A small club team enters beetleweight combat-robot events and needs a new radio-controlled robot with a spinning weapon. It will be flipped often, so it has to drive and attack either way up. The team builds and repairs its own machines, three a year with spares. It wants middling cost: a lost fight should not end the season.

Bouts take place indoors in a closed arena with a gritty, fairly flat floor. Event rules ask for a removable restraint on the weapon, a power light, a main switch that can be worked with the restraint fitted, and a stop on loss of radio signal. The switch must be reachable either way up, from the side away from the weapon. The battery comes out for charging between bouts, and the team's chargers take 14.8 V lithium packs.

The maker is a small job shop for printed, cut and turned parts. It can cut a simple short-run mould, but no piece will repay production tooling. It stocks no carbon-fibre sheet.

| Item | Target or limit |
|---|---|
| Mass, ready to fight | 1,500 g at most (class rule) |
| Carrying case, inside | 400 × 300 × 100 mm |
| Weapon energy | at least 500 J within 8 s of starting |
| Height of the weapon's strike straight ahead | 40 mm at most above the floor, either way up |
| Driving speed | at least 2.5 m/s |
| Bout | 3 minutes on one charge |
| Landing | 150 N on a wheel or on the nose |
| Recoil of a hit | 4,000 N into the weapon |
| Battery removal | 4 screws at most |
| Volume | 3 a year |

---

## What the limits leave for the weapon

The class rule sets everything else. At 1.5 kg, each gram in the weapon has to sit as far from its axis as it can. Two loads size the structure: 4,000 N of recoil through the weapon's bearings, and 150 N, ten times the robot's weight, on one wheel or on the nose.

## A weapon with no right way up

| Option | Result |
|---|---|
| Vertical disc | At an angular momentum of 2.5 kg m²/s, a turn of 1 rad/s makes 2.5 N m of tipping moment; the weight resists with 14.7 N × 0.13 m = 1.9 N m |
| Level bar, 510 g, 254 mm long | Inertia 0.51 × 0.254² / 12 = 0.0027 kg m²: 400 J at 5,200 rpm, too little |
| Level ring, same mass and tip radius | 0.0046 kg m²: chosen |

The ring is 220 mm outside, 200 mm inside and 6 mm thick, with three 8 mm spokes and one tooth reaching to 127 mm radius. The rim alone weighs 311 g at about 105 mm and gives 0.0034 kg m²; tooth, counterweight and spokes bring the rest. At 5,200 rpm (545 rad/s) it stores ½ × 0.0046 × 545² = 680 J. The rim is widened inward opposite the tooth to balance it.

Wheels beside the ring would level the stance, but the tooth's sweep, 5 mm of clearance and a 26 mm wheel on each side make 316 mm across. With the tooth turned back, a 42 mm motor behind the sweep makes the length at least 110 + 127 + 5 + 42 = 284 mm, so it might just go into the case. But the wheels would screen both sides of the ring, which could then strike only ahead. So the ring leads and the wheels stand behind its axle.

## Getting 4,000 N into the frame

A ring on a stub from one plate would load its root with 4,000 N × 14.5 mm = 58 N m. I carry the axle in two plates, 33 mm apart. The ring's mid-plane lies between two needle bearings at 14.4 mm centres, so the lower one takes 4,000 × 9.1 / 14.4 = 2.5 kN against a static rating of 6.2 kN. A 12 mm bore ball bearing would be rated for about 2.4 kN and be 28 mm across.

The needles run on a hardened sleeve, 12 mm outside and 8.1 mm inside. The M8 nut clamps both plates on this sleeve, so it cannot pinch the hub. Measured from the middle of the lower plate, the largest moment is 2.22 kN × 11.2 mm = 24.8 N m, which is 185 MPa in the sleeve alone. The axle inside can therefore be drilled hollow. A needle thrust bearing at each end takes the ring's weight either way up, with 0.2 mm of end play.

Six M4 screws clamp cap, sleeves, ring and hub flange, all metal. The printed pulley sits round the sleeves with 0.2 mm of play and bears no screw load.

## Spinning up in eight seconds

A motor inside the hub would put its bell and magnets in the path of the recoil. Mine stands behind the tooth's sweep and drives by a toothed belt, 24 to 33 teeth. The belt can jump on a hit.

- At 22 A the motor gives 15.4 mN m/A × 21.5 A = 0.33 N m.
- The ring gets 0.33 × 1.375 × 0.96 = 0.44 N m.
- Reaching 500 J (466 rad/s) takes 0.0046 × 466 / 0.44 = 4.9 s without air drag, and an estimated 5.4 s with it.

The belt runs 5 mm above the ring. Slots in the bottom plate let the motor slide 2.4 mm to set the tension.

## Driving on either face

One 78 mm wheel a side would touch the floor both ways. In the same place it passes 7 mm from the tooth's path and needs 2.1 times the torque of a 37 mm wheel. I stack two 37 mm wheels, whose tyres leave 18 mm, and accept the extra gears and bearings. One pinion behind each pair drives both, so they turn the same way.

With all the weight on two tyres at a friction of 0.9, each needs 7.4 N × 0.9 × 18.5 mm = 0.12 N m. The 19:1 gearmotor gives 0.125 N m rated and 0.22 N m peak. Herringbone teeth leave no side thrust on the printed gears.

A landing on a tyre acts 21 mm outboard of the middle of the bush's seat. That gives a peak of 22 MPa on the nylon bracket; an aluminium bush keeps the nut's clamping force off it.

The third support is the axle's domed head, or its threaded end when inverted.

## Power, switch and wires

The 14.8 V, 850 mAh pack lies behind two walls in the left rear bay. At an estimated mean of 12 A, a bout takes 12 × 0.05 = 0.6 Ah. A 30 A fuse and the main switch share one board. A 2.5 mm key reaches the switch through the right rear wall at half height, the same from either face. The controllers stop on loss of signal.

With a power lamp in the top plate's motor window alone, an inverted robot could look dead while its weapon is live. A second lamp therefore looks out through a 3.2 mm hole in the bottom plate, beside the power board. Its tip stays 0.8 mm inside the plate's face, and it adds less than 1 g with its leads.

The controllers' supply wires run in the hollow of the bulged rear walls, and no wire crosses a moving joint. The weapon motor's leads pass through a slot in its pocket to a plug on the controller.

## Materials and processes for three a year

| Pieces | Material | Process, and what it asks |
|---|---|---|
| Plates, hatch | Phenolic laminate | Routed; inside corners rounded |
| Ring | Wear steel, 450 HB | Laser cut; pilot bore and small holes finished in one jig |
| Hub | Aluminium 7075 | Turned; bearing seat, pilot and flange face in one chucking |
| Clamp and outer sleeves, wheel bushes and spacers, pinion hubs | Aluminium 7075 | Turned from bar |
| Hub cap | Aluminium 6061 | Laser cut, flat |
| Standoffs, pulley driver | Aluminium 6061 | Hexagon bar, so the flats come free |
| Axle | 42CrMo4 | Turned, drilled, flats milled |
| Inner sleeve | Hardened shaft steel | Faced and drilled; ground skin kept |
| Body, brackets, pulleys, gears, restraint | PA12 | Powder printed; bearing and bush seats cut afterwards |
| Tyres | TPU | Moulded on their cores in a two-part mould |
| Battery pads | Foam | Cut from sheet |
| Power board | FR4 | Etched and soldered |

Aluminium plates of the same sections would add about 180 g. The tyre is the only piece that needs a mould.

## Assembly and the pits

Wheels and pinion mesh sideways, then go onto the bracket as one set, since herringbone teeth cannot slide together along their axis. The body and standoffs go on the bottom plate, then the wheel pods, motor and electronics. The axle is passed up, and the ring and loose motor pulley are lowered together with the belt round both. The top plate and axle nut close the stack.

The pack leaves through a hatch underneath, by two screws. The restraint is an orange fork that snaps through both plates astride a spoke and leaves about 1° of play in its slot.

## Check against the brief

| Target | Verdict |
|---|---|
| 1,500 g | 1,476 g estimated; to be weighed |
| Case 400 × 300 × 100 mm | Met: 344 × 265 × 78 mm |
| 500 J in 8 s | Met by calculation, about 5.4 s; air drag to be tested |
| Strike at 40 mm at most | Met: 9 to 15 mm upright, 28 to 34 mm inverted |
| 2.5 m/s | Met: 1,700 rpm on 37 mm tyres is 3.3 m/s |
| 3-minute bout | 0.6 of 0.85 Ah; mean current to be tested |
| 150 N on a wheel | To be tested: 22 MPa at the bush seat by calculation, against about 48 MPa for printed PA12; the bracket's arms and tongues have to be worked out first |
| 150 N on the nose | To be tested; see below |
| 4,000 N recoil | To be tested: the sleeve holds by calculation (185 MPa, and some 50 from the nut, against about 340 at yield for the steel's soft core), but the lower bearing's static safety is 6.2 / 2.5 = 2.5 where makers ask 3 of drawn cups, so it needs a higher rating. The lower plate's hole carries 2,220 / (8 × 4) = 69 MPa; the laminate's bearing and tear-out strength must be worked out before release |
| Battery, 4 screws | Met: 2 |
| Restraint, light, switch, signal loss | Provided, with a light on either face; the key goes in at the rear, clear of the restraint |
| Middling cost | Not costed: parts and shop time are still to be priced |
| Gritty floor | Not shown: gears and needle bearings run unsealed; test their wear, and add covers if grit gets in |

The phenolic plates are the main weak spot. I estimate that the nose bends some 5 mm under its landing load, which brings the tooth close to the belt. That could use up the 5 mm gap, so the bend and the plates' stress need a proper sum, and the plates must be stiffened if the two can touch. Carbon laminate would be about seven times as stiff for some 21 g more, which leaves 3 g under the class limit. The maker stocks none, so the team must be asked whether it can source it. The weight margin is thin too: each 0.1 mm of ring thickness weighs 8.5 g, so the steel plate must be measured before cutting. Inverted, the strike is higher.

design.py (build123d, millimetres) builds the pieces and their assembly, and ends with product, the parts list, where each made piece names the folder of its shop programs. Its other words: bodies: what moves as one, the first standing still; joins: how the copies of a body hold; joints: a tree, each at 0 in the pose drawn; stops: copies that meet at the end of a range; couples: gears, screws, belts and cables; rolls: how it runs on the floor; cables: drawn only; order: each copy with the way it comes from, and how far; show: about six seconds of the product at work; along: threaded on before the wire is fixed; beside: lies by the product; in_place: wound, tied or threaded where it sits; yearly: how many are made in a year; spec: the ratings, loads, sizes and flows of such a product; drives: what moves each axis; tolerances: datums, sizes and fits that matter, by piece. Part 1 of 2:

FILE: design.py
"""Beetleweight combat robot: a belt-driven ring spinner that drives either way up."""
from math import acos, asin, atan2, cos, degrees, hypot, pi, radians, sin, tan

from build123d import *

# Chassis frame: x from the ring axle to the rear, y to the robot's right, z up from the underside of the bottom plate.


def polar(radius, angle):
    return Vector(radius * cos(radians(angle)), radius * sin(radians(angle)))


UP = (Align.CENTER, Align.CENTER, Align.MIN)
DOWN = (Align.CENTER, Align.CENTER, Align.MAX)
LEFT, RIGHT = -1, 1
SIDES = (LEFT, RIGHT)
CLEAR = {2: 2.2, 2.5: 2.9, 3: 3.4, 4: 4.5}  # clearance holes
INSERT_R = {2: 1.5, 3: 2}  # holes for heat-set inserts
PITCH = {2: 0.4, 2.5: 0.45, 3: 0.5, 4: 0.7, 5: 0.8, 8: 1.25}
LEAD_IN, EDGE, PLAY = 0.3, 0.2, 0.25

# Plates
PLATE, GAP = 4, 33
DECK = PLATE + GAP
TOP = DECK + PLATE
MID = TOP / 2
NOSE, NOSE_HALF = 14, 16.5
SHOULDER_X, SHOULDER_Y, HALF_WIDTH = 107, 65, 93
REAR, REAR_ANGLE, POINT_R = 177, 33, 6  # the rear edges: distance from the axle, and the direction of their normal
EAR_X, EAR_Y, EAR_R = 150, 91, 5
CORNER_R = 2
WINDOW_X, WINDOW_ANGLE, WINDOW_R, WINDOW_TIP_R, WINDOW_CORNER_R = 32, 22, 117.5, 5.5, 4
LOBE, LOBE_R, LOBE_HOLE = (65.5, 13), 5, 3  # takes the weapon lock's peg
MOTOR_WINDOW_R = 24
OUTLET, OUTLET_D = (194, 0), 5  # airs the rear bay
POINT_POST = (204, 0)
FRONT_POSTS = [(130.5, side * 59) for side in SIDES]
POSTS = [*FRONT_POSTS, *[(EAR_X, side * EAR_Y) for side in SIDES], POINT_POST]
MOTOR_POST = (143, -9)
TONGUE_X, TONGUE_Y = 113, 88.5
TONGUES = [(TONGUE_X, side * TONGUE_Y) for side in SIDES]
COUNTERSINK = 6.72  # ISO 10642 M3
STANDOFF_FLATS = {3: 5.5, 4: 7}  # hexagon bar, by thread: the body keeps it from turning
STANDOFF_TAP, STANDOFF_DRILL = {3: 8, 4: 10}, {3: 10.5, 4: 13}  # depths

# Hollows in the plates' inner faces make the class weight. They lie at the bays, and leave the arms, the rim and a land at each screw whole
HOLLOW_DEPTH, HOLLOW_R = 2, 3.5
ROOF = DECK + HOLLOW_DEPTH
WING_HOLLOW = [(138, 66), (123, 66), (123, 89), (142, 89), (152, 83)]  # over a gearmotor
TOP_HOLLOWS = [
    [*WING_HOLLOW[::-1], (138, 54), (171, 54)],
    [*[(x, -y) for x, y in WING_HOLLOW], (198, -12), (198, 12), (188, 28), (178, 28), (175, 12), (163, 1), (151, -2), (151, -17), (140, -17), (132, -51), (138, -55)],
]
BOTTOM_HOLLOWS = [
    [(140, 53), (171, 53), (151, 85), (140, 85)],
    [(186, -9), (198, -9), (198, 12), (190, 24), (178, 24), (175, 12), (168, 0), (186, 0)],
]

# Ring
RING_T, RING_Z, RING_TURN = 6, 15.5, -88.5
RING_R, RIM_R, SPOKE, SPOKES, RING_HUB_R, SPOKE_FILLET = 110, 100, 8, 3, 22, 2
TIP_R, TIP_ANGLE, HEEL_ANGLE, ROOT_ANGLE, ROOT_FILLET = 127, -12, -1, -6.5, 4
WEIGHT_R, WEIGHT_ANGLE, WEIGHT_HALF, WEIGHT_RAMP = 93.5, 180.3, 35.5, 4  # the counterweight puts the mass centre on the axle; it is trimmed by hand to balance on the hub
HUB_SCREWS, HUB_SCREW_R, HUB_SCREW_START = 6, 17.5, 30
LIGHT_HOLE, LIGHT_R = 6, 17  # lighten ring and flange under the pulley

# Hub and axle. The nut clamps both plates on the hardened inner sleeve, on which the needles run; the hub floats between two thrust bearings.
# Of a 4 kN hit the lower needle bearing takes 2.5 kN, against a static rating of 6.2 kN.
NEEDLE, NEEDLE_CUP, NEEDLE_INSET = (12, 16, 10), 0.6, 0.2  # HK 1210: bore, outside, width
THRUST_D, THRUST_WASHER, THRUST_CAGE, END_PLAY = 26, 1, 2, 0.2  # AXK 1226 between two AS 1226
THRUST_H = 2 * THRUST_WASHER + THRUST_CAGE
HUB_Z, HUB_H = PLATE + THRUST_H, GAP - 2 * THRUST_H - END_PLAY
BEARING_Z = (HUB_Z + NEEDLE_INSET, HUB_Z + HUB_H - NEEDLE_INSET - NEEDLE[2])
SLEEVE_H = BEARING_Z[1] - BEARING_Z[0] - NEEDLE[2]
OUTER_SLEEVE_D, OUTER_SLEEVE_BORE = 15.9, 14  # keeps the needle cups apart
HUB_BORE, HUB_D, HUB_SEAT = 24, 23.97, 15.97  # the ring's pilot; the needle cups are pressed in
HUB_SEAT_BAND = (-0.004, 0.014)  # 16 R7, the seat of a drawn cup in light metal
FLANGE_T, FLANGE_R = 3, 21.5
FLANGE_Z = RING_Z - FLANGE_T
CLAMP_D, CLAMP_BORE, CLAMP_H = 7, 4.2, 10.5  # sleeves through the pulley: the screws clamp cap, sleeves, ring and flange, all of metal
CAP_Z, CAP_T, CAP_R = RING_Z + RING_T + CLAMP_H, 2, 21.5
PULLEY_PLAY, PULLEY_HOLE = 0.2, 7.5  # both printed pulleys are keyed and captive, but bear no screw's load
AXLE_HOLE, AXLE_D, AXLE_SHANK, AXLE_L = 8.1, 8, 40.2, 55
AXLE_BORE, AXLE_BORE_TO = 5, 36  # drilled from the head to make the weight: the sleeve takes the bending
RELIEF_W, RELIEF_D = 2, 6.4
SKID_D, SKID_H, SKID_R, SKID_FLATS, SKID_COLLAR = 16, 7, 12, 13, 1.5  # the axle's domed head is the nose skid

# Belt drive: HTD 450-5M, 8 wide
BELT_PITCH, BELT_TEETH, BELT_W, BELT_Z = 5, 90, 8, 26.5
BELT_LAND, BELT_BACK, BELT_TOOTH_R, BELT_TOOTH_AT, GROOVE_R = 0.57, 1.17, 1.5, 1.1, 1.7  # from the pitch line
RING_TEETH, MOTOR_TEETH = 33, 24
RING_PITCH_R, MOTOR_PITCH_R = (teeth * BELT_PITCH / 2 / pi for teeth in (RING_TEETH, MOTOR_TEETH))
CENTRES, MOTOR_ANGLE = 153.6, 9.7
MOTOR = polar(CENTRES, MOTOR_ANGLE)
WRAP = degrees(acos((RING_PITCH_R - MOTOR_PITCH_R) / CENTRES))  # half the wrap on the motor pulley
SPAN = CENTRES * sin(radians(WRAP))
TRACK_Z, TRACK_W, PULLEY_FLANGE = BELT_Z - 0.2, BELT_W + 0.4, 1
PULLEY_TOP = TRACK_Z + TRACK_W + PULLEY_FLANGE
RING_FLANGE_R, MOTOR_FLANGE_R = 27.5, 20.7
RING_PULLEY_Z, MOTOR_PULLEY_Z = RING_Z + RING_T, TRACK_Z - PULLEY_FLANGE

# Weapon motor: flat 3508 outrunner with the 19 x 25 base, screwed to the bottom plate
BELL_D, BELL_H, BELL_BOSS_D, MOTOR_H, MOTOR_SHAFT = 42, 20.5, 24, 23, 4
FOOT_D, FOOT_H, MOTOR_LEAD_Z = 36, 4.5, 2.5
MOTOR_HOLES = [polar(r, 45 + 90 * k) for k, r in enumerate((9.5, 12.5, 9.5, 12.5))]
BELL_SCREW_R, BELL_SCREWS, BELL_WEB = 6, 4, 5.5
TENSION = 2.4  # travel in the motor's slots
DRIVER_FLATS, DRIVER_T, DRIVER_FOOT_D, DRIVER_FOOT = 22, 3, 18, 2.2  # the hexagon that drives the motor's pulley, at the bottom of its recess
DRIVER_Z, DRIVER_H = PLATE + MOTOR_H, DRIVER_FOOT + DRIVER_T

# Body
FRONT_R, BODY_X, BULGE, EAR_BULGE, BOSS_R = 138, 110, 7, 4.5, 6.5
FLOOR, FRONT_WALL, REAR_WALL, POCKET_WALL, SIDE_INSIDE, POST_WALL = 1, 2, 3.5, 1.5, 90.5, 1.5
BAY_Z = PLATE + FLOOR
MOUTH_X, MOUTH_Y, MOUTH_ANGLES = 125, (-4.5, 53), (-77, 83)  # the belt's way out of the motor pocket
LEAD_SLOT = 14
LAMP_ANGLE, LAMP_Z, LAMP_HOLE, LAMP_DEPTH = 62, 33, 3.2, 4.7  # the lamp's tip stays behind the pocket's face, clear of a jumping belt
LOWER_LAMP = (167.5, 1.5)  # the second lamp looks out through the floor and the bottom plate, for when the robot is inverted
LUG_X, LUG_R, LUG_FROM, LUG_TO, LUG_SPOT_R = 108.5, 5, 85, 97, 3.2
FENCE, FENCE_H, FENCE_LOW, FENCE_TIES, PACK_PLAY = 1.5, 14, 7, (-19, 24), 0.7  # walls round the pack
SHIELD = 2.5  # a second wall of full height behind the rear one: the pack lies 16 mm inside the belly
KEY_HOLE, KEY_FUNNEL, KEY_GUIDE_R, KEY_GUIDE_AT = 3.4, 7, 3.5, 174.3  # leads a 2.5 mm key through the right rear wall to the switch, either way up
KERB, KERB_H = 1.5, 8  # collars round the controllers
VENT, VENT_CORNER_R = (15, 17), 3
VENTS = [(129, side * 78) for side in SIDES]  # air comes in under the gearmotors and leaves by the motor pocket

# Wheel pods. Pod frame: origin on the pinion's axis at the bracket's inner face, X to the rear, Z outward.
POD_Y, WHEEL_X, PINION_X = 95, 105, 127
AXLES = [Vector(WHEEL_X - PINION_X, way * MID) for way in (-1, 1)]
ARM_T, AXLE_BOSS_R, AXLE_BOSS_H, LUG_BOSS_H, MOTOR_BOSS_R, FACE_Z, FACE_T = 7.5, 6.5, 14, 10.5, 13.5, 8, 2
RIB_W = 11  # on each arm, behind the gears
TONGUE_R, TONGUE_T = 4.3, 7
BOLT_D, BOLT_L, BOLT_THREAD, BOLT_HEAD_D, BOLT_HEAD_H, BOLT_Z = 6, 25, 9.5, 10, 4.5, 3  # ISO 7379 6 x 25, M5
WHEEL_BEARING, WHEEL_PRESS = (6, 13, 5, 8.2), 0.08  # 686
WHEEL_Z, WHEEL_SPACER_H, WHEEL_SPACER_D, WHEEL_SPACER_BORE = 11.5, 3.1, 8, 6.1
WHEEL_SINK, WHEEL_SINK_R = 4, 7.3  # the bracket's boss reaches into the gear
WHEEL_HUB = WHEEL_SINK + 2 * WHEEL_BEARING[2] + WHEEL_SPACER_H
# The nut clamps bush, inner rings and spacer against the bolt's head, 0.6 past the shoulder's end. A 150 N landing puts 22 MPa on the bush's seat.
BUSH_SEAT, BUSH_D, BUSH_FLANGE_D, BUSH_FLANGE, BUSH_PROUD = 8, 8.08, 12, 1, 0.2
BUSH_BODY, BUSH_H = AXLE_BOSS_H - BOLT_Z, WHEEL_Z + WHEEL_SINK - BOLT_Z
MODULE, TEETH, HELIX, BACKLASH, GEAR_W, PINION_W = 1.75, 17, 35, 0.15, 9, 8.2
DISC_R, DISC_T = 17, 1  # closes the tyre's mould behind the teeth
TYRE_R, TYRE_W, RECESS_R, DRUM_R, TYRE_LIP = 18.5, 16, 11, 12.8, 1.2
TYRE_Z, TYRE_LAND = GEAR_W + DISC_T, 0.5  # the mould shuts on this land of the drum
KEYS, KEY_W, KEY_R = 10, 2.4, 14.8  # ribs that key the tyre
PINION_Z = WHEEL_Z + (GEAR_W - PINION_W) / 2
KNURL_D, PINION_BORE, COLLAR_D, COLLAR_H, HUB_REAM, GRUB = 8, 7.92, 12, 5.4, 4, 3
GEARBOX_D, GEARBOX_L, CAN_D, CAN_L, PILOT_D = 22, 15, 18, 12, 10
FACE_SCREWS = [polar(8, 45 + 90 * k) for k in range(4)]
SHAFT_D, SHAFT_FLAT, SHAFT_L = 4, 1.5, 27

# Electrics, all of them
PACK, PACK_OUT, PACK_ALONG = (27, 58, 30), 154, 57
PACK_BAY = tuple(size + 2 * PACK_PLAY for size in PACK[:2])
HATCH_T, HATCH_LAP, HATCH_SCREW_AT, HATCH_EAR_R = 2, 2.5, 35, 4  # the pack goes in from below, and the top plate stays on
PAD, PAD_LANE = (9, 52, 11.5), 8  # two foam strips press the pack on its hatch, and hold its plugs between them
WEAPON_ESC, WEAPON_ESC_AT = (14, 6, 25), (MOTOR.X, 60.5)
DRIVE_ESC, DRIVE_ESC_X, DRIVE_ESC_Y = (12, 5, 24), 146, 72
PHASE_SOCKET, PHASE_PITCH, PHASE_NOSE = (11.8, 5.3, 8), 3.5, 5  # MR30
CONTACT_GRIP = 0.04  # how far a plug spreads its contacts
WEAPON_MOUTH, DRIVE_MOUTH = 19, 17  # height of the socket's mouth on each controller; all open upward
LEAD_ARCH = 6  # radius of the weapon leads' arch above their plug
RECEIVER, RECEIVER_ALONG = (5, 20, 12), 66
RECEIVER_OUT = PACK_OUT - PACK[0] / 2 - PACK_PLAY - FENCE - RECEIVER[0] / 2
BOARD_X, BOARD_Z, BOARD_T = 185, 13, 1.6
BOARD_TOP = BOARD_Z + BOARD_T
BOARD_OUTLINE = [(-14, -4), (7.5, -18), (13, -11.5), (13, 11.5), (-1, 33), (-6, 31), (-6, 20), (-10, 11), (-14, 6)]
BOARD_HOLES = [(6.5, -14), (-2.3, 29.3)]
SOCKET, SOCKET_PITCH, SOCKET_ALONG, PLUG_H = (5.2, 10.2, 10.5), 5, 4, 5  # XT30 on a pigtail: plus at its flat side, minus at its chamfered side
SOCKET_Z = ROOF - SOCKET[0] / 2  # against the top plate, clear of the cells
HOLDER_AT, HOLDER, HOLDER_PITCH, HOLDER_HOLE = (9, -2.5), (6.7, 16, 7.4), (3.4, 9.92), 1.78  # Keystone 3568
FUSE, BLADE, BLADE_PITCH = (3.8, 10.9, 8.8), (0.8, 2.8, 7.2), 8.1  # mini blade fuse, ISO 8820
SWITCH, SWITCH_PITCH, SWITCH_HOLE, SWITCH_SCREW, SWITCH_BORE = (7, 12, 10), 7.6, 2.2, 6, 5
SWITCH_OUT, SWITCH_ALONG = 165.5, 92  # its screw lies level at half height, square to the right rear wall
CONTACT_OUT = SWITCH_OUT + SWITCH[0] / 2 - SWITCH_BORE
PADS = {  # wire holes: plus, minus, diameter
    "pack": ((0.2, -2.2), (-4, 0.5), 1.9),
    "weapon": ((1.6, 22.3), (-3, 20), 1.9),
    "right": ((0.2, 25.6), (-3.5, 24.6), 1.1),
    "left": ((-0.8, -9.6), (2.4, -11), 1.1),
    "receiver": ((-8.3, 9.8), (-9.3, 6.8), 0.8),
    "lamp": ((-11, 2.8), (-11, 0), 0.8),
    "lower lamp": ((-8.2, 2.75), (-8.2, 0.25), 0.8),  # soldered from below, in line with the lamp's legs
}

# Weapon lock: a fork that snaps through both windows astride a spoke, so that the ring has 1 degree of play.
LOCK_X, LOCK_SLOT, LOCK_PLAY, LOCK_BARB, LOCK_POINT = (51, 58), 9, 0.3, 0.9, 4
LOCK_HEAD, LOCK_GRIP, LOCK_AT = (20, 32, 2.5), (2.5, 18, 14), (225, 75)

# The robot stands nose down, on its lower wheels and the skid; upside down, on its upper wheels and the axle's end.
SKID_CENTRE = SKID_R - SKID_H
LEAN = degrees(atan2(SKID_CENTRE, WHEEL_X) + asin((TYRE_R - SKID_R) / hypot(WHEEL_X, SKID_CENTRE)))
CHASSIS = Pos(0, 0, TYRE_R - WHEEL_X * sin(radians(LEAN))) * Rot(0, -LEAN, 0)


def wall(side, out, along, z=0):
    """A point in the frame of a rear wall: out along its normal, and along it toward the rear point."""
    p = polar(out, REAR_ANGLE) + polar(along, REAR_ANGLE - 90)
    return Vector(p.X, side * p.Y, z)


def rear_x(out, y):
    return (out - y * sin(radians(REAR_ANGLE))) / cos(radians(REAR_ANGLE))


def both_sides(points):
    """A closed outline from the corners of its right half, nose first."""
    return [*[(x, -y) for x, y in points], *[(x, y) for x, y in reversed(points) if y]]


def plate_sketch(lobe):
    with BuildSketch() as window:
        with BuildLine():
            Polyline((WINDOW_X, 0), *[Vector(WINDOW_X, 0) + polar(WINDOW_R, side * WINDOW_ANGLE) for side in SIDES], close=True)
        make_face()
        Circle(WINDOW_R, mode=Mode.INTERSECT)
        fillet(window.vertices().sort_by(Axis.X)[0], WINDOW_TIP_R)
        fillet([v for v in window.vertices() if abs(hypot(v.X, v.Y) - WINDOW_R) < 0.01 and abs(v.Y) > 1], WINDOW_CORNER_R)
        if lobe:
            with Locations(LOBE):
                Circle(LOBE_R, mode=Mode.SUBTRACT)
            fillet([v for v in window.vertices() if abs(hypot(v.X - LOBE[0], v.Y - LOBE[1]) - LOBE_R) < 0.01], CORNER_R)
    with BuildSketch() as plate:
        Polygon(*both_sides([(-NOSE, NOSE_HALF), (SHOULDER_X, SHOULDER_Y), (SHOULDER_X, HALF_WIDTH), (rear_x(REAR, HALF_WIDTH), HALF_WIDTH), (rear_x(REAR, 0), 0)]), align=None)
        with Locations([Pos(EAR_X, side * EAR_Y) * Rot(0, 0, -side * 120) for side in SIDES]):
            Circle(EAR_R)
        fillet(plate.vertices().sort_by(Axis.X)[:-1], CORNER_R)
        fillet(plate.vertices().sort_by(Axis.X)[-1], POINT_R)
        add(window.sketch, mode=Mode.SUBTRACT)
    return plate.sketch


def hollows_sketch(outlines, z):
    with BuildSketch(Plane.XY.offset(z)) as hollows:
        for corners in outlines:
            Polygon(*corners, align=None)
        fillet(hollows.vertices(), HOLLOW_R)
    return hollows.sketch


def make_top_plate():
    sketch, hollows = plate_sketch(lobe=True), hollows_sketch(TOP_HOLLOWS, 0)
    with BuildPart() as plate:
        extrude(sketch, amount=PLATE)
        extrude(hollows, amount=HOLLOW_DEPTH, mode=Mode.SUBTRACT)
        for places, d in (([(0, 0)], AXLE_HOLE), ([MOTOR], 2 * MOTOR_WINDOW_R), (TONGUES, CLEAR[3]), ([MOTOR_POST], CLEAR[4]), ([LOBE], LOBE_HOLE), ([OUTLET], OUTLET_D)):
            with Locations(places):
                Hole(d / 2)
        with Locations([(x, y, PLATE) for x, y in POSTS]):
            CounterSinkHole(CLEAR[3] / 2, COUNTERSINK / 2, counter_sink_angle=90)  # for flush black screws
    return plate.part


def pack_place(z=0):
    """X points at the left rear wall, Y along it toward the rear point."""
    return Pos(wall(LEFT, PACK_OUT, PACK_ALONG, z)) * Rot(0, 0, -REAR_ANGLE)


def hatch_screws():
    return [wall(LEFT, PACK_OUT, PACK_ALONG + side * HATCH_SCREW_AT) for side in SIDES]


def openings_sketch():
    """The pack's way in and the vents, through the bottom plate and the body's floor."""
    with BuildSketch() as openings:
        with Locations(pack_place()):
            RectangleRounded(*PACK_BAY, CORNER_R)
        with Locations(VENTS):
            RectangleRounded(*VENT, VENT_CORNER_R)
    return openings.sketch


def make_bottom_plate():
    sketch, openings, hollows = plate_sketch(lobe=False), openings_sketch(), hollows_sketch(BOTTOM_HOLLOWS, PLATE)
    with BuildPart() as plate:
        extrude(sketch, amount=PLATE)
        extrude(hollows, amount=-HOLLOW_DEPTH, mode=Mode.SUBTRACT)
        for places, d in (([(0, 0)], AXLE_HOLE), (POSTS + TONGUES, CLEAR[3]), (hatch_screws(), CLEAR[3]), ([MOTOR_POST], CLEAR[4]), ([LOWER_LAMP], LAMP_HOLE)):
            with Locations(places):
                Hole(d / 2)
        with BuildSketch():  # slots for the motor's screws, which tension the belt
            with Locations([MOTOR + at for at in MOTOR_HOLES]):
                SlotCenterToCenter(TENSION, CLEAR[3], rotation=MOTOR_ANGLE)
        extrude(amount=PLATE, mode=Mode.SUBTRACT)
        extrude(openings, amount=PLATE, mode=Mode.SUBTRACT)
    return plate.part


def make_battery_hatch():
    with BuildPart() as hatch:
        with BuildSketch() as plan:
            Rectangle(*(size + 2 * HATCH_LAP for size in PACK_BAY))
            SlotCenterToCenter(2 * HATCH_SCREW_AT, 2 * HATCH_EAR_R, rotation=90)
            fillet([v for v in plan.vertices() if abs(v.Y) < HATCH_SCREW_AT - 1], CORNER_R)
        extrude(amount=HATCH_T)
        with GridLocations(0, 2 * HATCH_SCREW_AT, 1, 2):
            Hole(CLEAR[3] / 2)
    return hatch.part


def bulged(inset, rim_y, belly_y):
    """The body's plan lofted from plate to plate, with its rear walls bowed out."""
    with BuildPart() as solid:
        for z, out, y in ((PLATE, -inset, rim_y), (MID, BULGE - inset, belly_y), (DECK, -inset, rim_y)):
            with BuildSketch(Plane.XY.offset(z)) as plan:
                Polygon(*both_sides([(BODY_X, y), (rear_x(REAR + out, y), y), (rear_x(REAR + out, 0), 0)]), align=None)
                fillet(plan.vertices().sort_by(Axis.X)[-1], POINT_R + out)
        loft()
    return solid.part


def pocket_sketch(grow):
    with BuildSketch() as pocket:
        with Locations(MOTOR):
            Circle(MOTOR_WINDOW_R + grow)
        Polygon((MOUTH_X, MOUTH_Y[0] - grow), *[MOTOR + polar(MOTOR_WINDOW_R + grow, angle) for angle in MOUTH_ANGLES], (MOUTH_X, MOUTH_Y[1] + grow), align=None)
    return pocket.sketch


def pack_fence():
    """Walls round the pack, tied to the front and rear walls; they stay low where the wires pass."""
    x, y = (size / 2 for size in PACK_BAY)
    behind = (Align.MIN, Align.CENTER, Align.MIN)
    with BuildPart() as fence:
        Box(2 * (x + FENCE), 2 * (y + FENCE), FENCE_H, align=UP)
        with Locations((x - CORNER_R, 0)):
            Box(CORNER_R + SHIELD, 2 * (y + FENCE), GAP, align=behind)
        fillet(fence.edges().filter_by(Axis.Z).group_by(Axis.X)[-1], CORNER_R)
        with Locations((-x, FENCE_TIES[0])):
            Box(x, y + FENCE + POST_WALL + FENCE_TIES[0], FENCE_H, align=(Align.MAX, Align.MAX, Align.MIN))
        with Locations([(x, along) for along in (0, *FENCE_TIES)]):
            Box(2 * x, FENCE, FENCE_LOW, align=behind)
        with BuildSketch():
            RectangleRounded(*PACK_BAY, CORNER_R)
        extrude(amount=GAP, mode=Mode.SUBTRACT)
    return fence.part


def lamp_plane(out):
    """On the lamp's axis, out from the pocket's face, looking at the motor."""
    return Plane(MOTOR + Vector(0, 0, LAMP_Z) + polar(MOTOR_WINDOW_R + out, LAMP_ANGLE), x_dir=(0, 0, 1), z_dir=polar(-1, LAMP_ANGLE))


def key_plane(out):
    """On the axis of the switch's screw, looking outward."""
    return Plane(wall(RIGHT, out, SWITCH_ALONG, MID), x_dir=(0, 0, 1), z_dir=polar(1, REAR_ANGLE))


def make_body():
    skin, room = bulged(0, HALF_WIDTH, POD_Y + 1), bulged(REAR_WALL, SIDE_INSIDE, SIDE_INSIDE)
    pocket, pocket_wall, fence, openings = pocket_sketch(0), pocket_sketch(POCKET_WALL), pack_fence(), openings_sketch()
    with BuildPart() as ear:
        with BuildSketch(Plane.XZ):
            with BuildLine():
                Polyline((EAR_R, DECK), (0, DECK), (0, PLATE), (EAR_R, PLATE))
                ThreePointArc((EAR_R, PLATE), (EAR_R + EAR_BULGE, MID), (EAR_R, DECK))
            make_face()
        revolve(axis=Axis.Z)
    with BuildPart() as bays:
        add(room)
        Box(3 * REAR, 3 * REAR, BAY_Z, align=UP, mode=Mode.SUBTRACT)
        Cylinder(FRONT_R + FRONT_WALL, TOP, align=UP, mode=Mode.SUBTRACT)
        extrude(pocket_wall, amount=TOP, mode=Mode.SUBTRACT)
        with BuildSketch():
            with Locations(POSTS[2:]):
                Circle(EAR_R)
            with Locations(POINT_POST):
                Rectangle(4 * EAR_R, 2 * EAR_R, align=(Align.MIN, Align.CENTER))
            for places, thread in ((FRONT_POSTS, 3), ([MOTOR_POST], 4)):
                with Locations(places):
                    Circle(STANDOFF_FLATS[thread] / 2 + PLAY + POST_WALL)
            with Locations(TONGUES):
                RectangleRounded(2 * BOSS_R + 0.6, 2 * BOSS_R + 0.6, CORNER_R)
        extrude(amount=TOP, mode=Mode.SUBTRACT)
        with Locations(pack_place(PLATE)):
            add(fence, mode=Mode.SUBTRACT)
        with Locations([at + Vector(0, 0, PLATE) for at in hatch_screws()]):
            Cylinder(HATCH_EAR_R, FENCE_LOW, align=UP, mode=Mode.SUBTRACT)
        with Locations(lamp_plane(LAMP_DEPTH)):
            Cylinder(LAMP_HOLE, LAMP_DEPTH, align=UP, mode=Mode.SUBTRACT)
        with Locations(key_plane(KEY_GUIDE_AT)):
            Cylinder(KEY_GUIDE_R, 2 * BULGE, align=UP, mode=Mode.SUBTRACT)
    with BuildPart() as body:
        add(skin)
        with Locations([Pos(EAR_X, side * EAR_Y) * Rot(0, 0, 180 - side * 45) for side in SIDES]):
            add(ear.part)
        Cylinder(FRONT_R, TOP, align=UP, mode=Mode.SUBTRACT)  # the tooth's sweep
        with Locations([(x, y, PLATE) for x, y in (*FRONT_POSTS, MOTOR_POST)]):
            Cylinder(BOSS_R, GAP, align=UP)
        with Locations([(x, y, MID) for x, y in TONGUES]):
            Cylinder(BOSS_R, GAP - 2 * (TONGUE_T + PLAY))
        add(bays.part, mode=Mode.SUBTRACT)
        extrude(pocket, amount=TOP, mode=Mode.SUBTRACT)
        with Locations(lamp_plane(LAMP_DEPTH)):
            Cylinder(LAMP_HOLE / 2, LAMP_DEPTH + 1, align=UP, mode=Mode.SUBTRACT)
        with Locations(LOWER_LAMP):
            Cylinder(LAMP_HOLE / 2, BAY_Z, align=UP, mode=Mode.SUBTRACT)
        with Locations(key_plane(REAR + BULGE)):
            CounterSinkHole(KEY_HOLE / 2, KEY_FUNNEL / 2, REAR + BULGE - KEY_GUIDE_AT + 1, counter_sink_angle=90)
        for side in SIDES:
            pod = pod_place(side)
            with Locations(pod * Pos(MOTOR_BOSS_R + 0.5, 0)):  # the bracket's seat
                Box(3 * MOTOR_BOSS_R, TOP, ARM_T, align=(Align.MAX, Align.CENTER, Align.MIN), mode=Mode.SUBTRACT)
            with Locations(pod * Pos(LUG_X - PINION_X, 0, LUG_FROM - POD_Y)):
                Cylinder(LUG_R, LUG_TO - LUG_FROM, align=UP)
                Cylinder(CLEAR[3] / 2, LUG_TO - LUG_FROM, align=UP, mode=Mode.SUBTRACT)
                Cylinder(LUG_SPOT_R, 2 * LUG_R, align=DOWN, mode=Mode.SUBTRACT)
            with Locations(pod * Pos(0, 0, FACE_Z)):  # the gearmotor's cradle
                Cylinder(GEARBOX_D / 2 + PLAY, GEARBOX_L + 0.5, align=DOWN, mode=Mode.SUBTRACT)
                Cylinder(CAN_D / 2 + 0.6, GEARBOX_L + CAN_L + 0.5, align=DOWN, mode=Mode.SUBTRACT)
            with Locations([pod * Pos(TONGUE_X - PINION_X + TONGUE_R + PLAY, way * GAP / 2, TONGUE_Y - POD_Y - TONGUE_R - PLAY) for way in (-1, 1)]):  # notches for the bracket's tongues
                Box(4 * TONGUE_R, 2 * (TONGUE_T + PLAY), 4 * TONGUE_R, align=(Align.MAX, Align.CENTER, Align.MIN), mode=Mode.SUBTRACT)
        for (x, y), size in ((WEAPON_ESC_AT, WEAPON_ESC), *[((DRIVE_ESC_X, side * DRIVE_ESC_Y), DRIVE_ESC) for side in SIDES]):
            with Locations((x, y, BAY_Z)):  # a collar for each controller's foot
                Box(size[0] + 2 * (KERB + PLAY), size[1] + 2 * (KERB + PLAY), KERB_H, align=UP)
                Box(size[0] + 2 * PLAY, size[1] + 2 * PLAY, KERB_H, align=UP, mode=Mode.SUBTRACT)
        with Locations((*WEAPON_ESC_AT, BAY_Z)):  # the weapon motor's leads pass through the pocket's wall and the collar
            Box(LEAD_SLOT, WEAPON_ESC_AT[1] - MOTOR.Y, GAP, align=(Align.CENTER, Align.MAX, Align.MIN), mode=Mode.SUBTRACT)
        extrude(openings, amount=BAY_Z, mode=Mode.SUBTRACT)
        with Locations(hatch_screws()):
            Cylinder(INSERT_R[3], PLATE + FENCE_LOW, align=UP, mode=Mode.SUBTRACT)
        with Locations([(BOARD_X + x, y, BOARD_Z) for x, y in BOARD_HOLES]):
            Cylinder(INSERT_R[2] + 2, BOARD_Z - BAY_Z, align=DOWN)
            Cylinder(INSERT_R[2], BOARD_Z, align=DOWN, mode=Mode.SUBTRACT)
        with BuildSketch():
            for places, thread in ((POSTS, 3), ([MOTOR_POST], 4)):
                with Locations(places):
                    RegularPolygon(STANDOFF_FLATS[thread] / 2 + PLAY, 6, major_radius=False)
        extrude(amount=TOP, mode=Mode.SUBTRACT)
    return body.part


def turned(*corners):
    """Half a section for a revolve about Z, from (radius, z) corners."""
    with BuildSketch(Plane.XZ) as section:
        Polygon(*corners, align=None)
    return section.sketch


def tube_section(outside, bore, height, edge=EDGE):
    r, R = bore / 2, outside / 2
    return turned((r, 0), (R - edge, 0), (R, edge), (R, height - edge), (R - edge, height), (r, height))


def standoff(thread):
    R, r, core = STANDOFF_FLATS[thread] / 2, thread / 2, (thread - PITCH[thread]) / 2
    tapped, drilled = STANDOFF_TAP[thread], STANDOFF_DRILL[thread]
    end = [(0, drilled + core / tan(radians(59))), (core, drilled), (core, tapped), (r, tapped), (r, 0), (R - EDGE, 0), (R - EDGE + 1, 1)]
    section = turned(*end, *[(x, GAP - z) for x, z in reversed(end)])
    with BuildPart() as post:
        with BuildSketch():
            RegularPolygon(R, 6, major_radius=False)
        extrude(amount=GAP)
        revolve(section, Axis.Z, mode=Mode.INTERSECT)
    return post.part


def make_standoff():
    return standoff(3)


def make_motor_standoff():
    return standoff(4)


def hub_screws():
    return [polar(HUB_SCREW_R, HUB_SCREW_START + k * 360 / HUB_SCREWS) for k in range(HUB_SCREWS)]


def light_holes(count):
    return [polar(LIGHT_R, 180 / SPOKES + k * 360 / count) for k in range(count)]


def make_ring():
    tangent = HEEL_ANGLE + degrees(acos(RING_R / TIP_R))
    with BuildSketch() as openings:
        Circle(RIM_R)
        with BuildLine():  # the counterweight
            ends = [polar(WEIGHT_R, WEIGHT_ANGLE + side * WEIGHT_HALF) for side in SIDES]
            ramps = [polar(RIM_R + 1, WEIGHT_ANGLE + side * (WEIGHT_HALF + WEIGHT_RAMP)) for side in SIDES]
            ThreePointArc(ends[0], polar(WEIGHT_R, WEIGHT_ANGLE), ends[1])
            Polyline(ends[1], ramps[1], polar(2 * RING_R, WEIGHT_ANGLE), ramps[0], ends[0])
        make_face(mode=Mode.SUBTRACT)
        Circle(RING_HUB_R, mode=Mode.SUBTRACT)
        with PolarLocations(RING_R / 2, SPOKES):
            Rectangle(RING_R, SPOKE, mode=Mode.SUBTRACT)
        fillet(openings.vertices(), SPOKE_FILLET)
    with BuildPart() as ring:
        with BuildSketch() as plan:
            with BuildLine():
                ThreePointArc(polar(RING_R, tangent), polar(RING_R, 180), polar(RING_R, ROOT_ANGLE))
                Line(polar(RING_R, ROOT_ANGLE), polar(TIP_R, TIP_ANGLE))
                RadiusArc(polar(TIP_R, TIP_ANGLE), polar(TIP_R, HEEL_ANGLE), -TIP_R)
                Line(polar(TIP_R, HEEL_ANGLE), polar(RING_R, tangent))
            make_face()
            fillet(plan.vertices().sort_by_distance(polar(RING_R, ROOT_ANGLE))[0], ROOT_FILLET)
            add(openings.sketch, mode=Mode.SUBTRACT)
        extrude(amount=RING_T)
        Hole(HUB_BORE / 2)
        with Locations(hub_screws()):
            Hole(CLEAR[4] / 2)
        with Locations(light_holes(SPOKES)):
            Hole(LIGHT_HOLE / 2)
    return ring.part


def make_hub():
    R, seat, under = HUB_D / 2, HUB_SEAT / 2, FLANGE_Z - HUB_Z
    section = turned((seat, 0), (R - LEAD_IN, 0), (R, LEAD_IN), (R, under), (FLANGE_R, under), (FLANGE_R, under + FLANGE_T), (R, under + FLANGE_T),
                     (R, HUB_H - 0.5), (R - 0.5, HUB_H), (seat + LEAD_IN, HUB_H), (seat, HUB_H - LEAD_IN))
    with BuildPart() as hub:
        revolve(section, Axis.Z)
        with Locations(hub_screws()):
            Hole(CLEAR[4] / 2)
        with Locations(light_holes(HUB_SCREWS)):
            Hole(LIGHT_HOLE / 2)
    return hub.part


def make_hub_cap():
    with BuildPart() as cap:
        Cylinder(CAP_R, CAP_T, align=UP)
        Hole(THRUST_D / 2 + PLAY)
        with Locations(hub_screws()):
            Hole(CLEAR[4] / 2)
    return cap.part


def pulley_sketch(teeth, pitch_r):
    with BuildSketch() as track:
        Circle(pitch_r - BELT_LAND)
        with PolarLocations(pitch_r - BELT_TOOTH_AT, teeth):
            Circle(GROOVE_R, mode=Mode.SUBTRACT)
        with PolarLocations(pitch_r, teeth):
            Rectangle(2 * BELT_TOOTH_AT, 2 * GROOVE_R, mode=Mode.SUBTRACT)
    return track.sketch


def make_ring_pulley():
    track, low, high = pulley_sketch(RING_TEETH, RING_PITCH_R), TRACK_Z - RING_PULLEY_Z, PULLEY_TOP - RING_PULLEY_Z
    foot = turned((0, 0), (RING_HUB_R + 2, 0), (RING_FLANGE_R, low - 2), (RING_FLANGE_R, low), (0, low))
    with BuildPart() as pulley:
        revolve(foot, Axis.Z)
        with BuildSketch(Plane.XY.offset(low)):
            add(track)
        extrude(amount=TRACK_W)
        with Locations((0, 0, high)):
            Cylinder(RING_FLANGE_R, PULLEY_FLANGE, align=DOWN)
            CounterBoreHole(HUB_BORE / 2 + 0.1, CAP_R + 0.5, PULLEY_TOP - CAP_Z + PULLEY_PLAY)
        chamfer(pulley.edges().group_by(Axis.Z)[0].sort_by(SortBy.RADIUS)[0], 0.5)
        with Locations(hub_screws()):
            Hole((CLAMP_D + PULLEY_PLAY) / 2)
        with PolarLocations(HUB_SCREW_R, HUB_SCREWS, HUB_SCREW_START + 180 / HUB_SCREWS):
            Hole(PULLEY_HOLE / 2)
    return pulley.part


def make_motor_pulley():
    track, high, web = pulley_sketch(MOTOR_TEETH, MOTOR_PITCH_R), PULLEY_TOP - MOTOR_PULLEY_Z, DRIVER_Z - MOTOR_PULLEY_Z
    with BuildPart() as pulley:
        Cylinder(MOTOR_FLANGE_R, PULLEY_FLANGE, align=UP)
        with BuildSketch(Plane.XY.offset(PULLEY_FLANGE)):
            add(track)
        extrude(amount=TRACK_W)
        with Locations((0, 0, high)):
            Cylinder(MOTOR_FLANGE_R, PULLEY_FLANGE, align=DOWN)
        Cylinder((BELL_BOSS_D + PULLEY_PLAY) / 2, web, align=UP, mode=Mode.SUBTRACT)
        chamfer(pulley.edges().group_by(Axis.Z)[0].sort_by(SortBy.RADIUS)[0], LEAD_IN)
        Hole(DRIVER_FOOT_D / 2 + PULLEY_PLAY)
        with BuildSketch(Plane.XY.offset(web + DRIVER_FOOT - PULLEY_PLAY)):
            RegularPolygon((DRIVER_FLATS + PULLEY_PLAY) / 2, 6, major_radius=False)
        extrude(amount=high, mode=Mode.SUBTRACT)
    return pulley.part


def bell_screws():
    return [polar(BELL_SCREW_R, k * 360 / BELL_SCREWS) for k in range(BELL_SCREWS)]


def make_pulley_driver():
    with BuildPart() as driver:
        Cylinder(DRIVER_FOOT_D / 2, DRIVER_FOOT, align=UP)
        chamfer(driver.edges().sort_by(Axis.Z)[0], LEAD_IN)
        with BuildSketch(Plane.XY.offset(DRIVER_FOOT)):
            RegularPolygon(DRIVER_FLATS / 2, 6, major_radius=False)
        extrude(amount=DRIVER_T)
        Hole(MOTOR_SHAFT / 2)
        with Locations(bell_screws()):
            Hole(CLEAR[3] / 2)
    return driver.part


def make_axle():
    R, head, neck = AXLE_D / 2, SKID_D / 2, RELIEF_D / 2
    rim = SKID_CENTRE - (SKID_R**2 - head**2) ** 0.5
    bore = turned((0, -SKID_H), (AXLE_BORE / 2, -SKID_H), (AXLE_BORE / 2, AXLE_BORE_TO - AXLE_BORE / 2 / tan(radians(70))), (0, AXLE_BORE_TO))
    with BuildPart() as axle:
        with BuildSketch(Plane.XZ):
            with BuildLine():
                Polyline((head, rim), (head, 0), (R, 0), (R, AXLE_SHANK), (neck, AXLE_SHANK), (neck, AXLE_SHANK + RELIEF_W),
                         (R, AXLE_SHANK + RELIEF_W), (R, AXLE_L - 0.8), (R - 0.8, AXLE_L), (0, AXLE_L), (0, -SKID_H))
                RadiusArc((0, -SKID_H), (head, rim), -SKID_R)
            make_face()
        revolve(axis=Axis.Z)
        revolve(bore, Axis.Z, mode=Mode.SUBTRACT)
        with Locations([(0, side * (SKID_FLATS + SKID_D) / 2, -SKID_COLLAR) for side in SIDES]):  # spanner flats
            Box(SKID_D, SKID_D, SKID_H, align=DOWN, mode=Mode.SUBTRACT)
    return axle.part


def sleeve(outside, bore, height, edge=EDGE):
    section = tube_section(outside, bore, height, edge)
    with BuildPart() as tube:
        revolve(section, Axis.Z)
    return tube.part


def make_inner_sleeve():
    return sleeve(NEEDLE[0], AXLE_HOLE, GAP, LEAD_IN)


def make_outer_sleeve():
    return sleeve(OUTER_SLEEVE_D, OUTER_SLEEVE_BORE, SLEEVE_H)


def make_clamp_sleeve():
    return sleeve(CLAMP_D, CLAMP_BORE, CLAMP_H)


def make_wheel_spacer():
    return sleeve(WHEEL_SPACER_D, WHEEL_SPACER_BORE, WHEEL_SPACER_H)


def make_wheel_bush():
    r, R, flange, nose, top = BOLT_D / 2, BUSH_D / 2, BUSH_FLANGE_D / 2, WHEEL_SPACER_D / 2, BUSH_BODY + BUSH_FLANGE
    section = turned((r, 0), (R - LEAD_IN, 0), (R, LEAD_IN), (R, BUSH_BODY), (flange, BUSH_BODY), (flange, top), (nose, top), (nose, BUSH_H), (r, BUSH_H))
    with BuildPart() as bush:  # its nose bears on the bearing's inner ring
        revolve(section, Axis.Z)
    return bush.part


def make_weapon_lock():
    """In the chassis frame, as fitted."""
    def legs(z, grow):
        with BuildSketch(Plane.XY.offset(z)) as plan:
            Polygon(*both_sides([(x, (x - WINDOW_X) * tan(radians(WINDOW_ANGLE)) - LOCK_PLAY + grow) for x in LOCK_X]), align=None)
        return plan.sketch

    shank, barb, point = legs(0, 0), legs(-LOCK_BARB, LOCK_BARB), legs(-LOCK_BARB - LOCK_POINT, -LOCK_BARB)
    behind = (Align.MIN, Align.CENTER, Align.MIN)
    with BuildPart() as lock:
        extrude(shank, amount=TOP)
        loft([shank, barb, point], ruled=True)
        with Locations((0, 0, DECK)):
            Box(3 * LOCK_X[1], LOCK_SLOT, 2 * TOP, align=DOWN, mode=Mode.SUBTRACT)
        with Locations((LOCK_X[0], 0, TOP)):
            Box(*LOCK_HEAD, align=behind)
            Box(*LOCK_GRIP, align=behind)
        fillet(lock.edges().filter_by(Axis.Z).group_by(Axis.X)[-1], CORNER_R)
        with Locations((*LOBE, TOP)):  # keeps the fork in the narrow end of the windows
            Cylinder((LOBE_HOLE - LOCK_PLAY) / 2, PLATE, align=DOWN)
    return lock.part


def pod_place(side):
    return Pos(PINION_X, side * POD_Y, MID) * Rot(-90 * side, 0, 0)


def make_wheel_bracket():
    lug, tongue = (LUG_X - PINION_X, 0), (TONGUE_X - PINION_X, TONGUE_Y - POD_Y)
    spread = degrees(acos((MOTOR_BOSS_R - AXLE_BOSS_R) / AXLES[0].length))
    with BuildPart() as bracket:
        with BuildSketch():
            for axle in AXLES:
                a, b = (degrees(atan2(axle.Y, axle.X)) + side * spread for side in SIDES)
                Polygon(polar(MOTOR_BOSS_R, a), axle + polar(AXLE_BOSS_R, a), axle + polar(AXLE_BOSS_R, b), polar(MOTOR_BOSS_R, b), align=None)
        extrude(amount=ARM_T)
        with Locations([Rot(0, 0, degrees(atan2(axle.Y, axle.X))) for axle in AXLES]):
            Box(AXLES[0].length, RIB_W, FACE_Z + FACE_T, align=(Align.MIN, Align.CENTER, Align.MIN))
        Cylinder(MOTOR_BOSS_R, FACE_Z + FACE_T, align=UP)
        with Locations(AXLES):
            Cylinder(AXLE_BOSS_R, AXLE_BOSS_H, align=UP)
        with Locations(lug):
            Cylinder(LUG_R + 0.2, LUG_TO - POD_Y, align=UP, mode=Mode.SUBTRACT)
        with Locations((*lug, LUG_TO - POD_Y)):
            Cylinder(LUG_R - 0.5, LUG_BOSS_H - (LUG_TO - POD_Y), align=UP)
            Cylinder(INSERT_R[3], LUG_BOSS_H, align=UP, mode=Mode.SUBTRACT)
        for way in (-1, 1):  # tongues between the plates, with an insert each
            with BuildSketch(Plane.XZ.offset(way * (GAP - TONGUE_T) / 2)):
                with Locations(tongue):
                    Circle(TONGUE_R)
                    Rectangle(2 * TONGUE_R, -tongue[1], align=(Align.CENTER, Align.MIN))
                    Circle(INSERT_R[3], mode=Mode.SUBTRACT)
            extrude(amount=TONGUE_T / 2, both=True)
        with Locations(Rot(180, 0, 0)):
            CounterBoreHole(PILOT_D / 2 + 0.1, GEARBOX_D / 2 + 0.15, FACE_Z)
        with Locations([Pos(axle) * Rot(180, 0, 0) for axle in AXLES]):
            CounterBoreHole(BUSH_SEAT / 2, BOLT_HEAD_D / 2 + 0.15, BOLT_Z + BUSH_PROUD)
        with Locations([Pos(axle.X, axle.Y, AXLE_BOSS_H) for axle in AXLES]):
            Cone(BUSH_SEAT / 2, BUSH_SEAT / 2 + LEAD_IN, LEAD_IN, align=DOWN, mode=Mode.SUBTRACT)
        Cone(GEARBOX_D / 2 + 0.65, GEARBOX_D / 2 + 0.15, 0.5, align=UP, mode=Mode.SUBTRACT)
        with Locations(FACE_SCREWS):
            Hole(CLEAR[2.5] / 2)
    return bracket.part


def herringbone(width, hand):
    """Involute teeth of 20 degrees, from z = 0 to width; a tooth's apex points along +X."""
    pitch_r = MODULE * TEETH / 2
    base, root, tip = pitch_r * cos(radians(20)), pitch_r - 1.25 * MODULE, pitch_r + MODULE

    def half(r):
        pressure = acos(base / max(r, base))
        return degrees((pi * MODULE / 2 - BACKLASH) / 2 / pitch_r + tan(radians(20)) - radians(20) - tan(pressure) + pressure)

    with BuildSketch(Plane.XY.offset(width / 2)) as teeth:
        with BuildLine():
            for at in (k * 360 / TEETH for k in range(TEETH)):
                for side in SIDES:
                    Line(polar(root, at + side * half(root)), polar(base, at + side * half(base)))
                    ThreePointArc(*[polar(r, at + side * half(r)) for r in (base, pitch_r, tip)])
                Line(polar(tip, at - half(tip)), polar(tip, at + half(tip)))
                Line(polar(root, at + half(root)), polar(root, at + 360 / TEETH - half(root)))
        make_face()
    twist = hand * degrees(width / 2 * tan(radians(HELIX)) / pitch_r)
    upper = Solid.extrude_linear_with_rotation(teeth.sketch.face(), (0, 0, width / 2), (0, 0, width / 2), twist)
    return upper.fuse(upper.mirror(Plane.XY.offset(width / 2)))


def drum_sketch():
    with BuildSketch() as drum:
        Circle(DRUM_R)
        with PolarLocations(KEY_R, KEYS):
            Rectangle(KEY_R - RECESS_R, KEY_W, align=(Align.MAX, Align.CENTER))
    return drum.sketch


def make_wheel_core():
    gear, drum, seat, width = herringbone(GEAR_W, 1), drum_sketch(), (WHEEL_BEARING[1] - WHEEL_PRESS) / 2, WHEEL_BEARING[2]
    bore = turned((0, 0), (WHEEL_SINK_R, 0), (WHEEL_SINK_R, WHEEL_SINK), (seat + LEAD_IN, WHEEL_SINK), (seat, WHEEL_SINK + LEAD_IN), (seat, WHEEL_SINK + width),
                  (seat - 1, WHEEL_SINK + width), (seat - 1, WHEEL_HUB - width), (seat, WHEEL_HUB - width), (seat, WHEEL_HUB - LEAD_IN), (seat + LEAD_IN, WHEEL_HUB),
                  (RECESS_R, WHEEL_HUB), (RECESS_R, TYRE_Z + TYRE_W), (0, TYRE_Z + TYRE_W))
    with BuildPart() as core:
        add(gear)
        with Locations((0, 0, GEAR_W)):
            Cylinder(DISC_R, DISC_T, align=UP)
        with BuildSketch(Plane.XY.offset(TYRE_Z)):
            add(drum)
        extrude(amount=TYRE_W - TYRE_LIP)
        revolve(bore, Axis.Z, mode=Mode.SUBTRACT)
    return core.part


def make_tyre():
    drum = drum_sketch()
    with BuildPart() as tyre:
        Cylinder(TYRE_R, TYRE_W, align=UP)
        fillet(tyre.edges().sort_by(Axis.Z)[-1], 0.6)
        Hole(RECESS_R + TYRE_LAND)
        extrude(drum, amount=TYRE_W - TYRE_LIP, mode=Mode.SUBTRACT)
    return tyre.part


def make_pinion():
    gear = herringbone(PINION_W, -1)
    with BuildPart() as pinion:
        add(gear)
        Hole(PINION_BORE / 2)
        with Locations((0, 0, PINION_W)):
            Cone(PINION_BORE / 2, PINION_BORE / 2 + 0.5, 0.5, align=DOWN, mode=Mode.SUBTRACT)
    return pinion.part


def make_pinion_hub():
    r, R, collar, top = HUB_REAM / 2, KNURL_D / 2, COLLAR_D / 2, PINION_W + COLLAR_H
    section = turned((r, 0), (R - 0.5, 0), (R, 0.5), (R, PINION_W), (collar, PINION_W), (collar, top - EDGE), (collar - EDGE, top), (r, top))
    with BuildPart() as hub:
        revolve(section, Axis.Z)
        with Locations(Plane.YZ * Pos(0, PINION_W + COLLAR_H / 2)):
            Cylinder(GRUB / 2, COLLAR_D, align=UP, mode=Mode.SUBTRACT)
    return hub.part


def make_battery_pad():
    with BuildPart() as pad:
        with BuildSketch():
            RectangleRounded(*PAD[:2], CORNER_R)
        extrude(amount=PAD[2])
    return pad.part


def pins(at, pitch):
    return [(at[0], at[1] + side * pitch / 2) for side in SIDES]


def holder_pins(at):
    return [pin for side in SIDES for pin in pins((at[0] + side * HOLDER_PITCH[0] / 2, at[1]), HOLDER_PITCH[1])]


def switch_pins():
    return [tuple(wall(RIGHT, SWITCH_OUT, SWITCH_ALONG - side * SWITCH_PITCH / 2) - Vector(BOARD_X, 0))[:2] for side in SIDES]


def make_power_board():
    with BuildPart() as board:
        with BuildSketch():
            Polygon(*BOARD_OUTLINE, align=None)
        extrude(amount=BOARD_T)
        for places, d in ((BOARD_HOLES, CLEAR[2]), (holder_pins(HOLDER_AT), HOLDER_HOLE), (switch_pins(), SWITCH_HOLE), *[(pad[:2], pad[2]) for pad in PADS.values()]):
            with Locations(list(places)):
                Hole(d / 2)
    return board.part


# Bought parts
def belt_tooth(k):
    """Where tooth k lies on the pitch line, and the angle of the outward normal there. Tooth 0 sits in the ring pulley's groove on the tooth spoke."""
    big, small = radians(360 - 2 * WRAP) * RING_PITCH_R, radians(2 * WRAP) * MOTOR_PITCH_R
    length = big + small + 2 * SPAN
    s = (radians((RING_TURN - MOTOR_ANGLE - WRAP) % 360) * RING_PITCH_R + k * length / BELT_TEETH) % length
    if s < big:
        angle = WRAP + degrees(s / RING_PITCH_R)
        return polar(RING_PITCH_R, angle), angle
    if s < big + SPAN:
        return polar(RING_PITCH_R, -WRAP) + polar(s - big, 90 - WRAP), -WRAP
    angle = min(-WRAP + degrees((s - big - SPAN) / MOTOR_PITCH_R), WRAP)
    return Vector(CENTRES, 0) + polar(MOTOR_PITCH_R, angle) + polar(max(s - big - SPAN - small, 0), 90 + WRAP), angle

def make_belt():
    with BuildPart() as belt:
        with BuildSketch():
            for out, mode in ((BELT_BACK, Mode.ADD), (-BELT_LAND, Mode.SUBTRACT)):
                big = [polar(RING_PITCH_R + out, angle) for angle in (WRAP, 180, -WRAP)]
                small = [Vector(CENTRES, 0) + polar(MOTOR_PITCH_R + out, angle) for angle in (-WRAP, 0, WRAP)]
                with BuildLine():
                    ThreePointArc(*big)
                    Line(big[2], small[0])
                    ThreePointArc(*small)
                    Line(small[2], big[0])
                make_face(mode=mode)
            with Locations([at - polar(BELT_TOOTH_AT, angle) for at, angle in map(belt_tooth, range(BELT_TEETH))]):
                Circle(BELT_TOOTH_R)
        extrude(amount=BELT_W)
    return belt.part


def make_weapon_stator():
    with BuildPart() as stator:
        Cylinder(FOOT_D / 2, FOOT_H, align=UP)
        chamfer(stator.edges().sort_by(Axis.Z)[0], 1)
        Cylinder(6, MOTOR_H - BELL_WEB - 0.1, align=UP)
        with BuildSketch(Plane.XY.offset(FOOT_H + 3)):  # twelve wound poles
            Circle(10)
            with PolarLocations(13, 12):
                Rectangle(8.5, 4.4)
        extrude(amount=8)
        Hole(MOTOR_SHAFT / 2 + 0.01)
        Cylinder(3.6, 1.5, align=UP, mode=Mode.SUBTRACT)
        with Locations(MOTOR_HOLES):
            Cylinder(1.5, FOOT_H, align=UP, mode=Mode.SUBTRACT)
    return stator.part


def make_weapon_rotor():
    with BuildPart() as rotor:
        with Locations((0, 0, BELL_H)):
            Cylinder(BELL_D / 2, BELL_H - FOOT_H - 0.5, align=DOWN)
            chamfer(rotor.edges().sort_by(Axis.Z)[-1], 1.5)
        Cylinder(BELL_BOSS_D / 2, MOTOR_H, align=UP)
        Cylinder(BELL_D / 2 - 3, MOTOR_H - BELL_WEB, align=UP, mode=Mode.SUBTRACT)
        with Locations(bell_screws()):
            Hole(1.5)
        with PolarLocations(15, 6):  # cooling holes
            Hole(2.5)
        with Locations((0, 0, 0.4)):  # shaft and circlip
            Cylinder(MOTOR_SHAFT / 2 - 0.01, MOTOR_H + DRIVER_T, align=UP)
            Cylinder(3.4, 1, align=UP)
    return rotor.part


def make_gearmotor():
    with BuildPart() as motor:
        Cylinder(GEARBOX_D / 2, GEARBOX_L, align=DOWN)
        Cylinder(CAN_D / 2, GEARBOX_L + CAN_L, align=DOWN)
        chamfer(motor.edges().sort_by(Axis.Z)[0], 1)
        Cylinder(PILOT_D / 2, 1.5, align=UP)
        with Locations((0, 0, -8)):
            Cylinder(SHAFT_D / 2 + 0.02, 10, align=UP, mode=Mode.SUBTRACT)
            Cylinder(4.02, 2.1, align=UP, mode=Mode.SUBTRACT)
        with Locations(FACE_SCREWS):
            Cylinder(1.25, 5, align=DOWN, mode=Mode.SUBTRACT)
    return motor.part


def make_gearmotor_shaft():
    with BuildPart() as shaft:
        with Locations((0, 0, -7.95)):
            Cylinder(SHAFT_D / 2 - 0.01, SHAFT_L + 7.95, align=UP)
            Cylinder(4, 2, align=UP)  # the planet carrier
        chamfer(shaft.edges().sort_by(Axis.Z)[-1], LEAD_IN)
        with Locations((SHAFT_FLAT, 0, 3)):
            Box(SHAFT_D, SHAFT_D, SHAFT_L, align=(Align.MIN, Align.CENTER, Align.MIN), mode=Mode.SUBTRACT)
    return shaft.part


def bearing_ring(size, outer):
    bore, outside, width, split = size
    section = tube_section(outside, split + 0.4, width, 0.3) if outer else turned((bore / 2, 0), (split / 2, 0), (split / 2, width), (bore / 2, width))
    with BuildPart() as ring:
        revolve(section, Axis.Z)
    return ring.part


def make_needle_cup():
    r, R, wide = NEEDLE[0] / 2 + 0.4, NEEDLE[1] / 2, NEEDLE[2]
    section = turned((r, 0), (R - LEAD_IN, 0), (R, LEAD_IN), (R, wide - LEAD_IN), (R - LEAD_IN, wide), (r, wide),
                     (r, wide - NEEDLE_CUP), (R - NEEDLE_CUP, wide - NEEDLE_CUP), (R - NEEDLE_CUP, NEEDLE_CUP), (r, NEEDLE_CUP))
    with BuildPart() as cup:
        revolve(section, Axis.Z)
    return cup.part


def make_needle_cage():
    """The caged needles, as one ring."""
    with BuildPart() as cage:
        with Locations((0, 0, NEEDLE[2] / 2)):
            Cylinder(NEEDLE[1] / 2 - NEEDLE_CUP - 0.02, NEEDLE[2] - 2 * NEEDLE_CUP - 0.1)
        Hole(NEEDLE[0] / 2)
    return cage.part


def thrust_ring(z, height):
    with BuildPart() as ring:
        with Locations((0, 0, z)):
            Cylinder(THRUST_D / 2, height, align=UP)
        Hole(NEEDLE[0] / 2 + 0.05)
    return ring.part


def hex_socket(flats, z, depth):
    with BuildSketch(Plane.XY.offset(z - depth)) as socket:
        RegularPolygon(flats / 2, 6, major_radius=False)
    return socket.sketch


def button_screw(d, length):
    """ISO 7380."""
    head, high, key = {2.5: (4.7, 1.4, 1.5), 3: (5.7, 1.65, 2), 4: (7.6, 2.2, 2.5)}[d]
    socket = hex_socket(key, high, 0.6 * high)
    with BuildPart() as screw:
        with BuildSketch(Plane.XZ):
            with BuildLine():
                Polyline((0.22 * head, high), (0, high), (0, -length), (0.38 * d, -length), (d / 2, 0.12 * d - length), (d / 2, 0), (head / 2, 0), (head / 2, 0.15 * high))
                RadiusArc((head / 2, 0.15 * high), (0.22 * head, high), -0.55 * head)
            make_face()
        revolve(axis=Axis.Z)
        extrude(socket, amount=high, mode=Mode.SUBTRACT)
    return screw.part


def socket_screw(section, key, top, depth):
    socket = hex_socket(key, top, depth)
    with BuildPart() as screw:
        revolve(section, Axis.Z)
        extrude(socket, amount=depth, mode=Mode.SUBTRACT)
    return screw.part


def make_countersunk_screw():
    return socket_screw(turned((0, -10), (1.2, -10), (1.5, -9.7), (1.5, -1.86), (COUNTERSINK / 2, 0), (0, 0)), 2, 0, 1.3)


def make_grub_screw():
    return socket_screw(turned((0, -4), (1.15, -4), (1.5, -3.65), (1.5, 0), (0, 0)), 1.5, 0, 1.5)


def make_board_screw():
    return socket_screw(turned((0, -5), (0.75, -5), (1, -4.75), (1, 0), (1.9, 0), (1.9, 1.8), (1.75, 2), (0, 2)), 1.5, 2, 1.1)


def make_wheel_bolt():
    R, head, end = BOLT_D / 2 - 0.01, BOLT_HEAD_D / 2, -BOLT_L - BOLT_THREAD
    return socket_screw(turned((0, end), (2, end), (2.5, end + 0.5), (2.5, -BOLT_L), (R - 0.2, -BOLT_L), (R, 0.2 - BOLT_L), (R, 0), (head, 0), (head, BOLT_HEAD_H - 0.5), (head - 0.5, BOLT_HEAD_H), (0, BOLT_HEAD_H)), 3, BOLT_HEAD_H, 2.5)


def hex_nut(d, flats, high, collar=0):
    edge = 0.06 * flats
    blank = turned((d / 2, 0), (flats / 2, 0), (0.58 * flats, edge), (0.58 * flats, high - edge), (flats / 2, high), (d / 2, high))
    with BuildPart() as nut:
        with BuildSketch():
            RegularPolygon(flats / 2, 6, major_radius=False)
        extrude(amount=high)
        revolve(blank, Axis.Z, mode=Mode.INTERSECT)
        if collar:
            with Locations((0, 0, high)):
                Cylinder(0.47 * flats, collar, align=UP)
            fillet(nut.edges().sort_by(Axis.Z)[-1], collar / 2)
            Hole(d / 2)
    return nut.part


def insert(d, length):
    with BuildPart() as bush:
        Cylinder(INSERT_R[d], length, align=DOWN)
        Hole(d / 2)
    return bush.part


def sleeved(size, corner):
    """A pack or a board in its shrink sleeve."""
    with BuildPart() as unit:
        Box(*size, align=UP)
        fillet(unit.edges().filter_by(Axis.Y if size[1] == max(size) else Axis.Z), corner)
    return unit.part


def socket_y(size):
    return (size[1] + PHASE_SOCKET[1]) / 2


def controller(size, mouth):
    """A sleeved controller with the motor's socket on its face, open upward."""
    with BuildPart() as unit:
        add(sleeved(size, 1))
        with Locations((0, socket_y(size), mouth)):
            Box(*PHASE_SOCKET, align=DOWN)
            with Locations((-0.3, 0)):
                Box(PHASE_SOCKET[0] - 2.2, PHASE_SOCKET[1] - 1.6 - CONTACT_GRIP, PHASE_NOSE + 0.2, align=DOWN, mode=Mode.SUBTRACT)
    return unit.part


def make_motor_plug():
    with BuildPart() as plug:
        Box(*PHASE_SOCKET[:2], PLUG_H, align=UP)
        chamfer(plug.edges().filter_by(Axis.Z).group_by(Axis.X)[-1], 1.2)
        with Locations((-0.3, 0)):
            Box(PHASE_SOCKET[0] - 2.2, PHASE_SOCKET[1] - 1.6, PHASE_NOSE, align=DOWN)
    return plug.part


def make_fuse_holder():
    with BuildPart() as holder:
        Box(*HOLDER, align=UP)
        with Locations([(x, y, HOLDER[2]) for x, y in pins((0, 0), BLADE_PITCH)]):
            Box(BLADE[0] - CONTACT_GRIP, *BLADE[1:], align=DOWN, mode=Mode.SUBTRACT)
        with Locations(holder_pins((0, 0))):
            Cylinder(HOLDER_HOLE / 2 - 0.1, BOARD_T + 1, align=DOWN)
    return holder.part


def make_fuse():
    with BuildPart() as fuse:
        Box(*FUSE, align=UP)
        with Locations(pins((0, 0), BLADE_PITCH)):
            Box(*BLADE, align=DOWN)
    return fuse.part


def make_receiver():
    with BuildPart() as receiver:
        add(sleeved(RECEIVER, 1))
        with Locations((0, 2 - RECEIVER[1] / 2, RECEIVER[2])):
            Cylinder(0.6, 18, align=UP)  # aerial
    return receiver.part
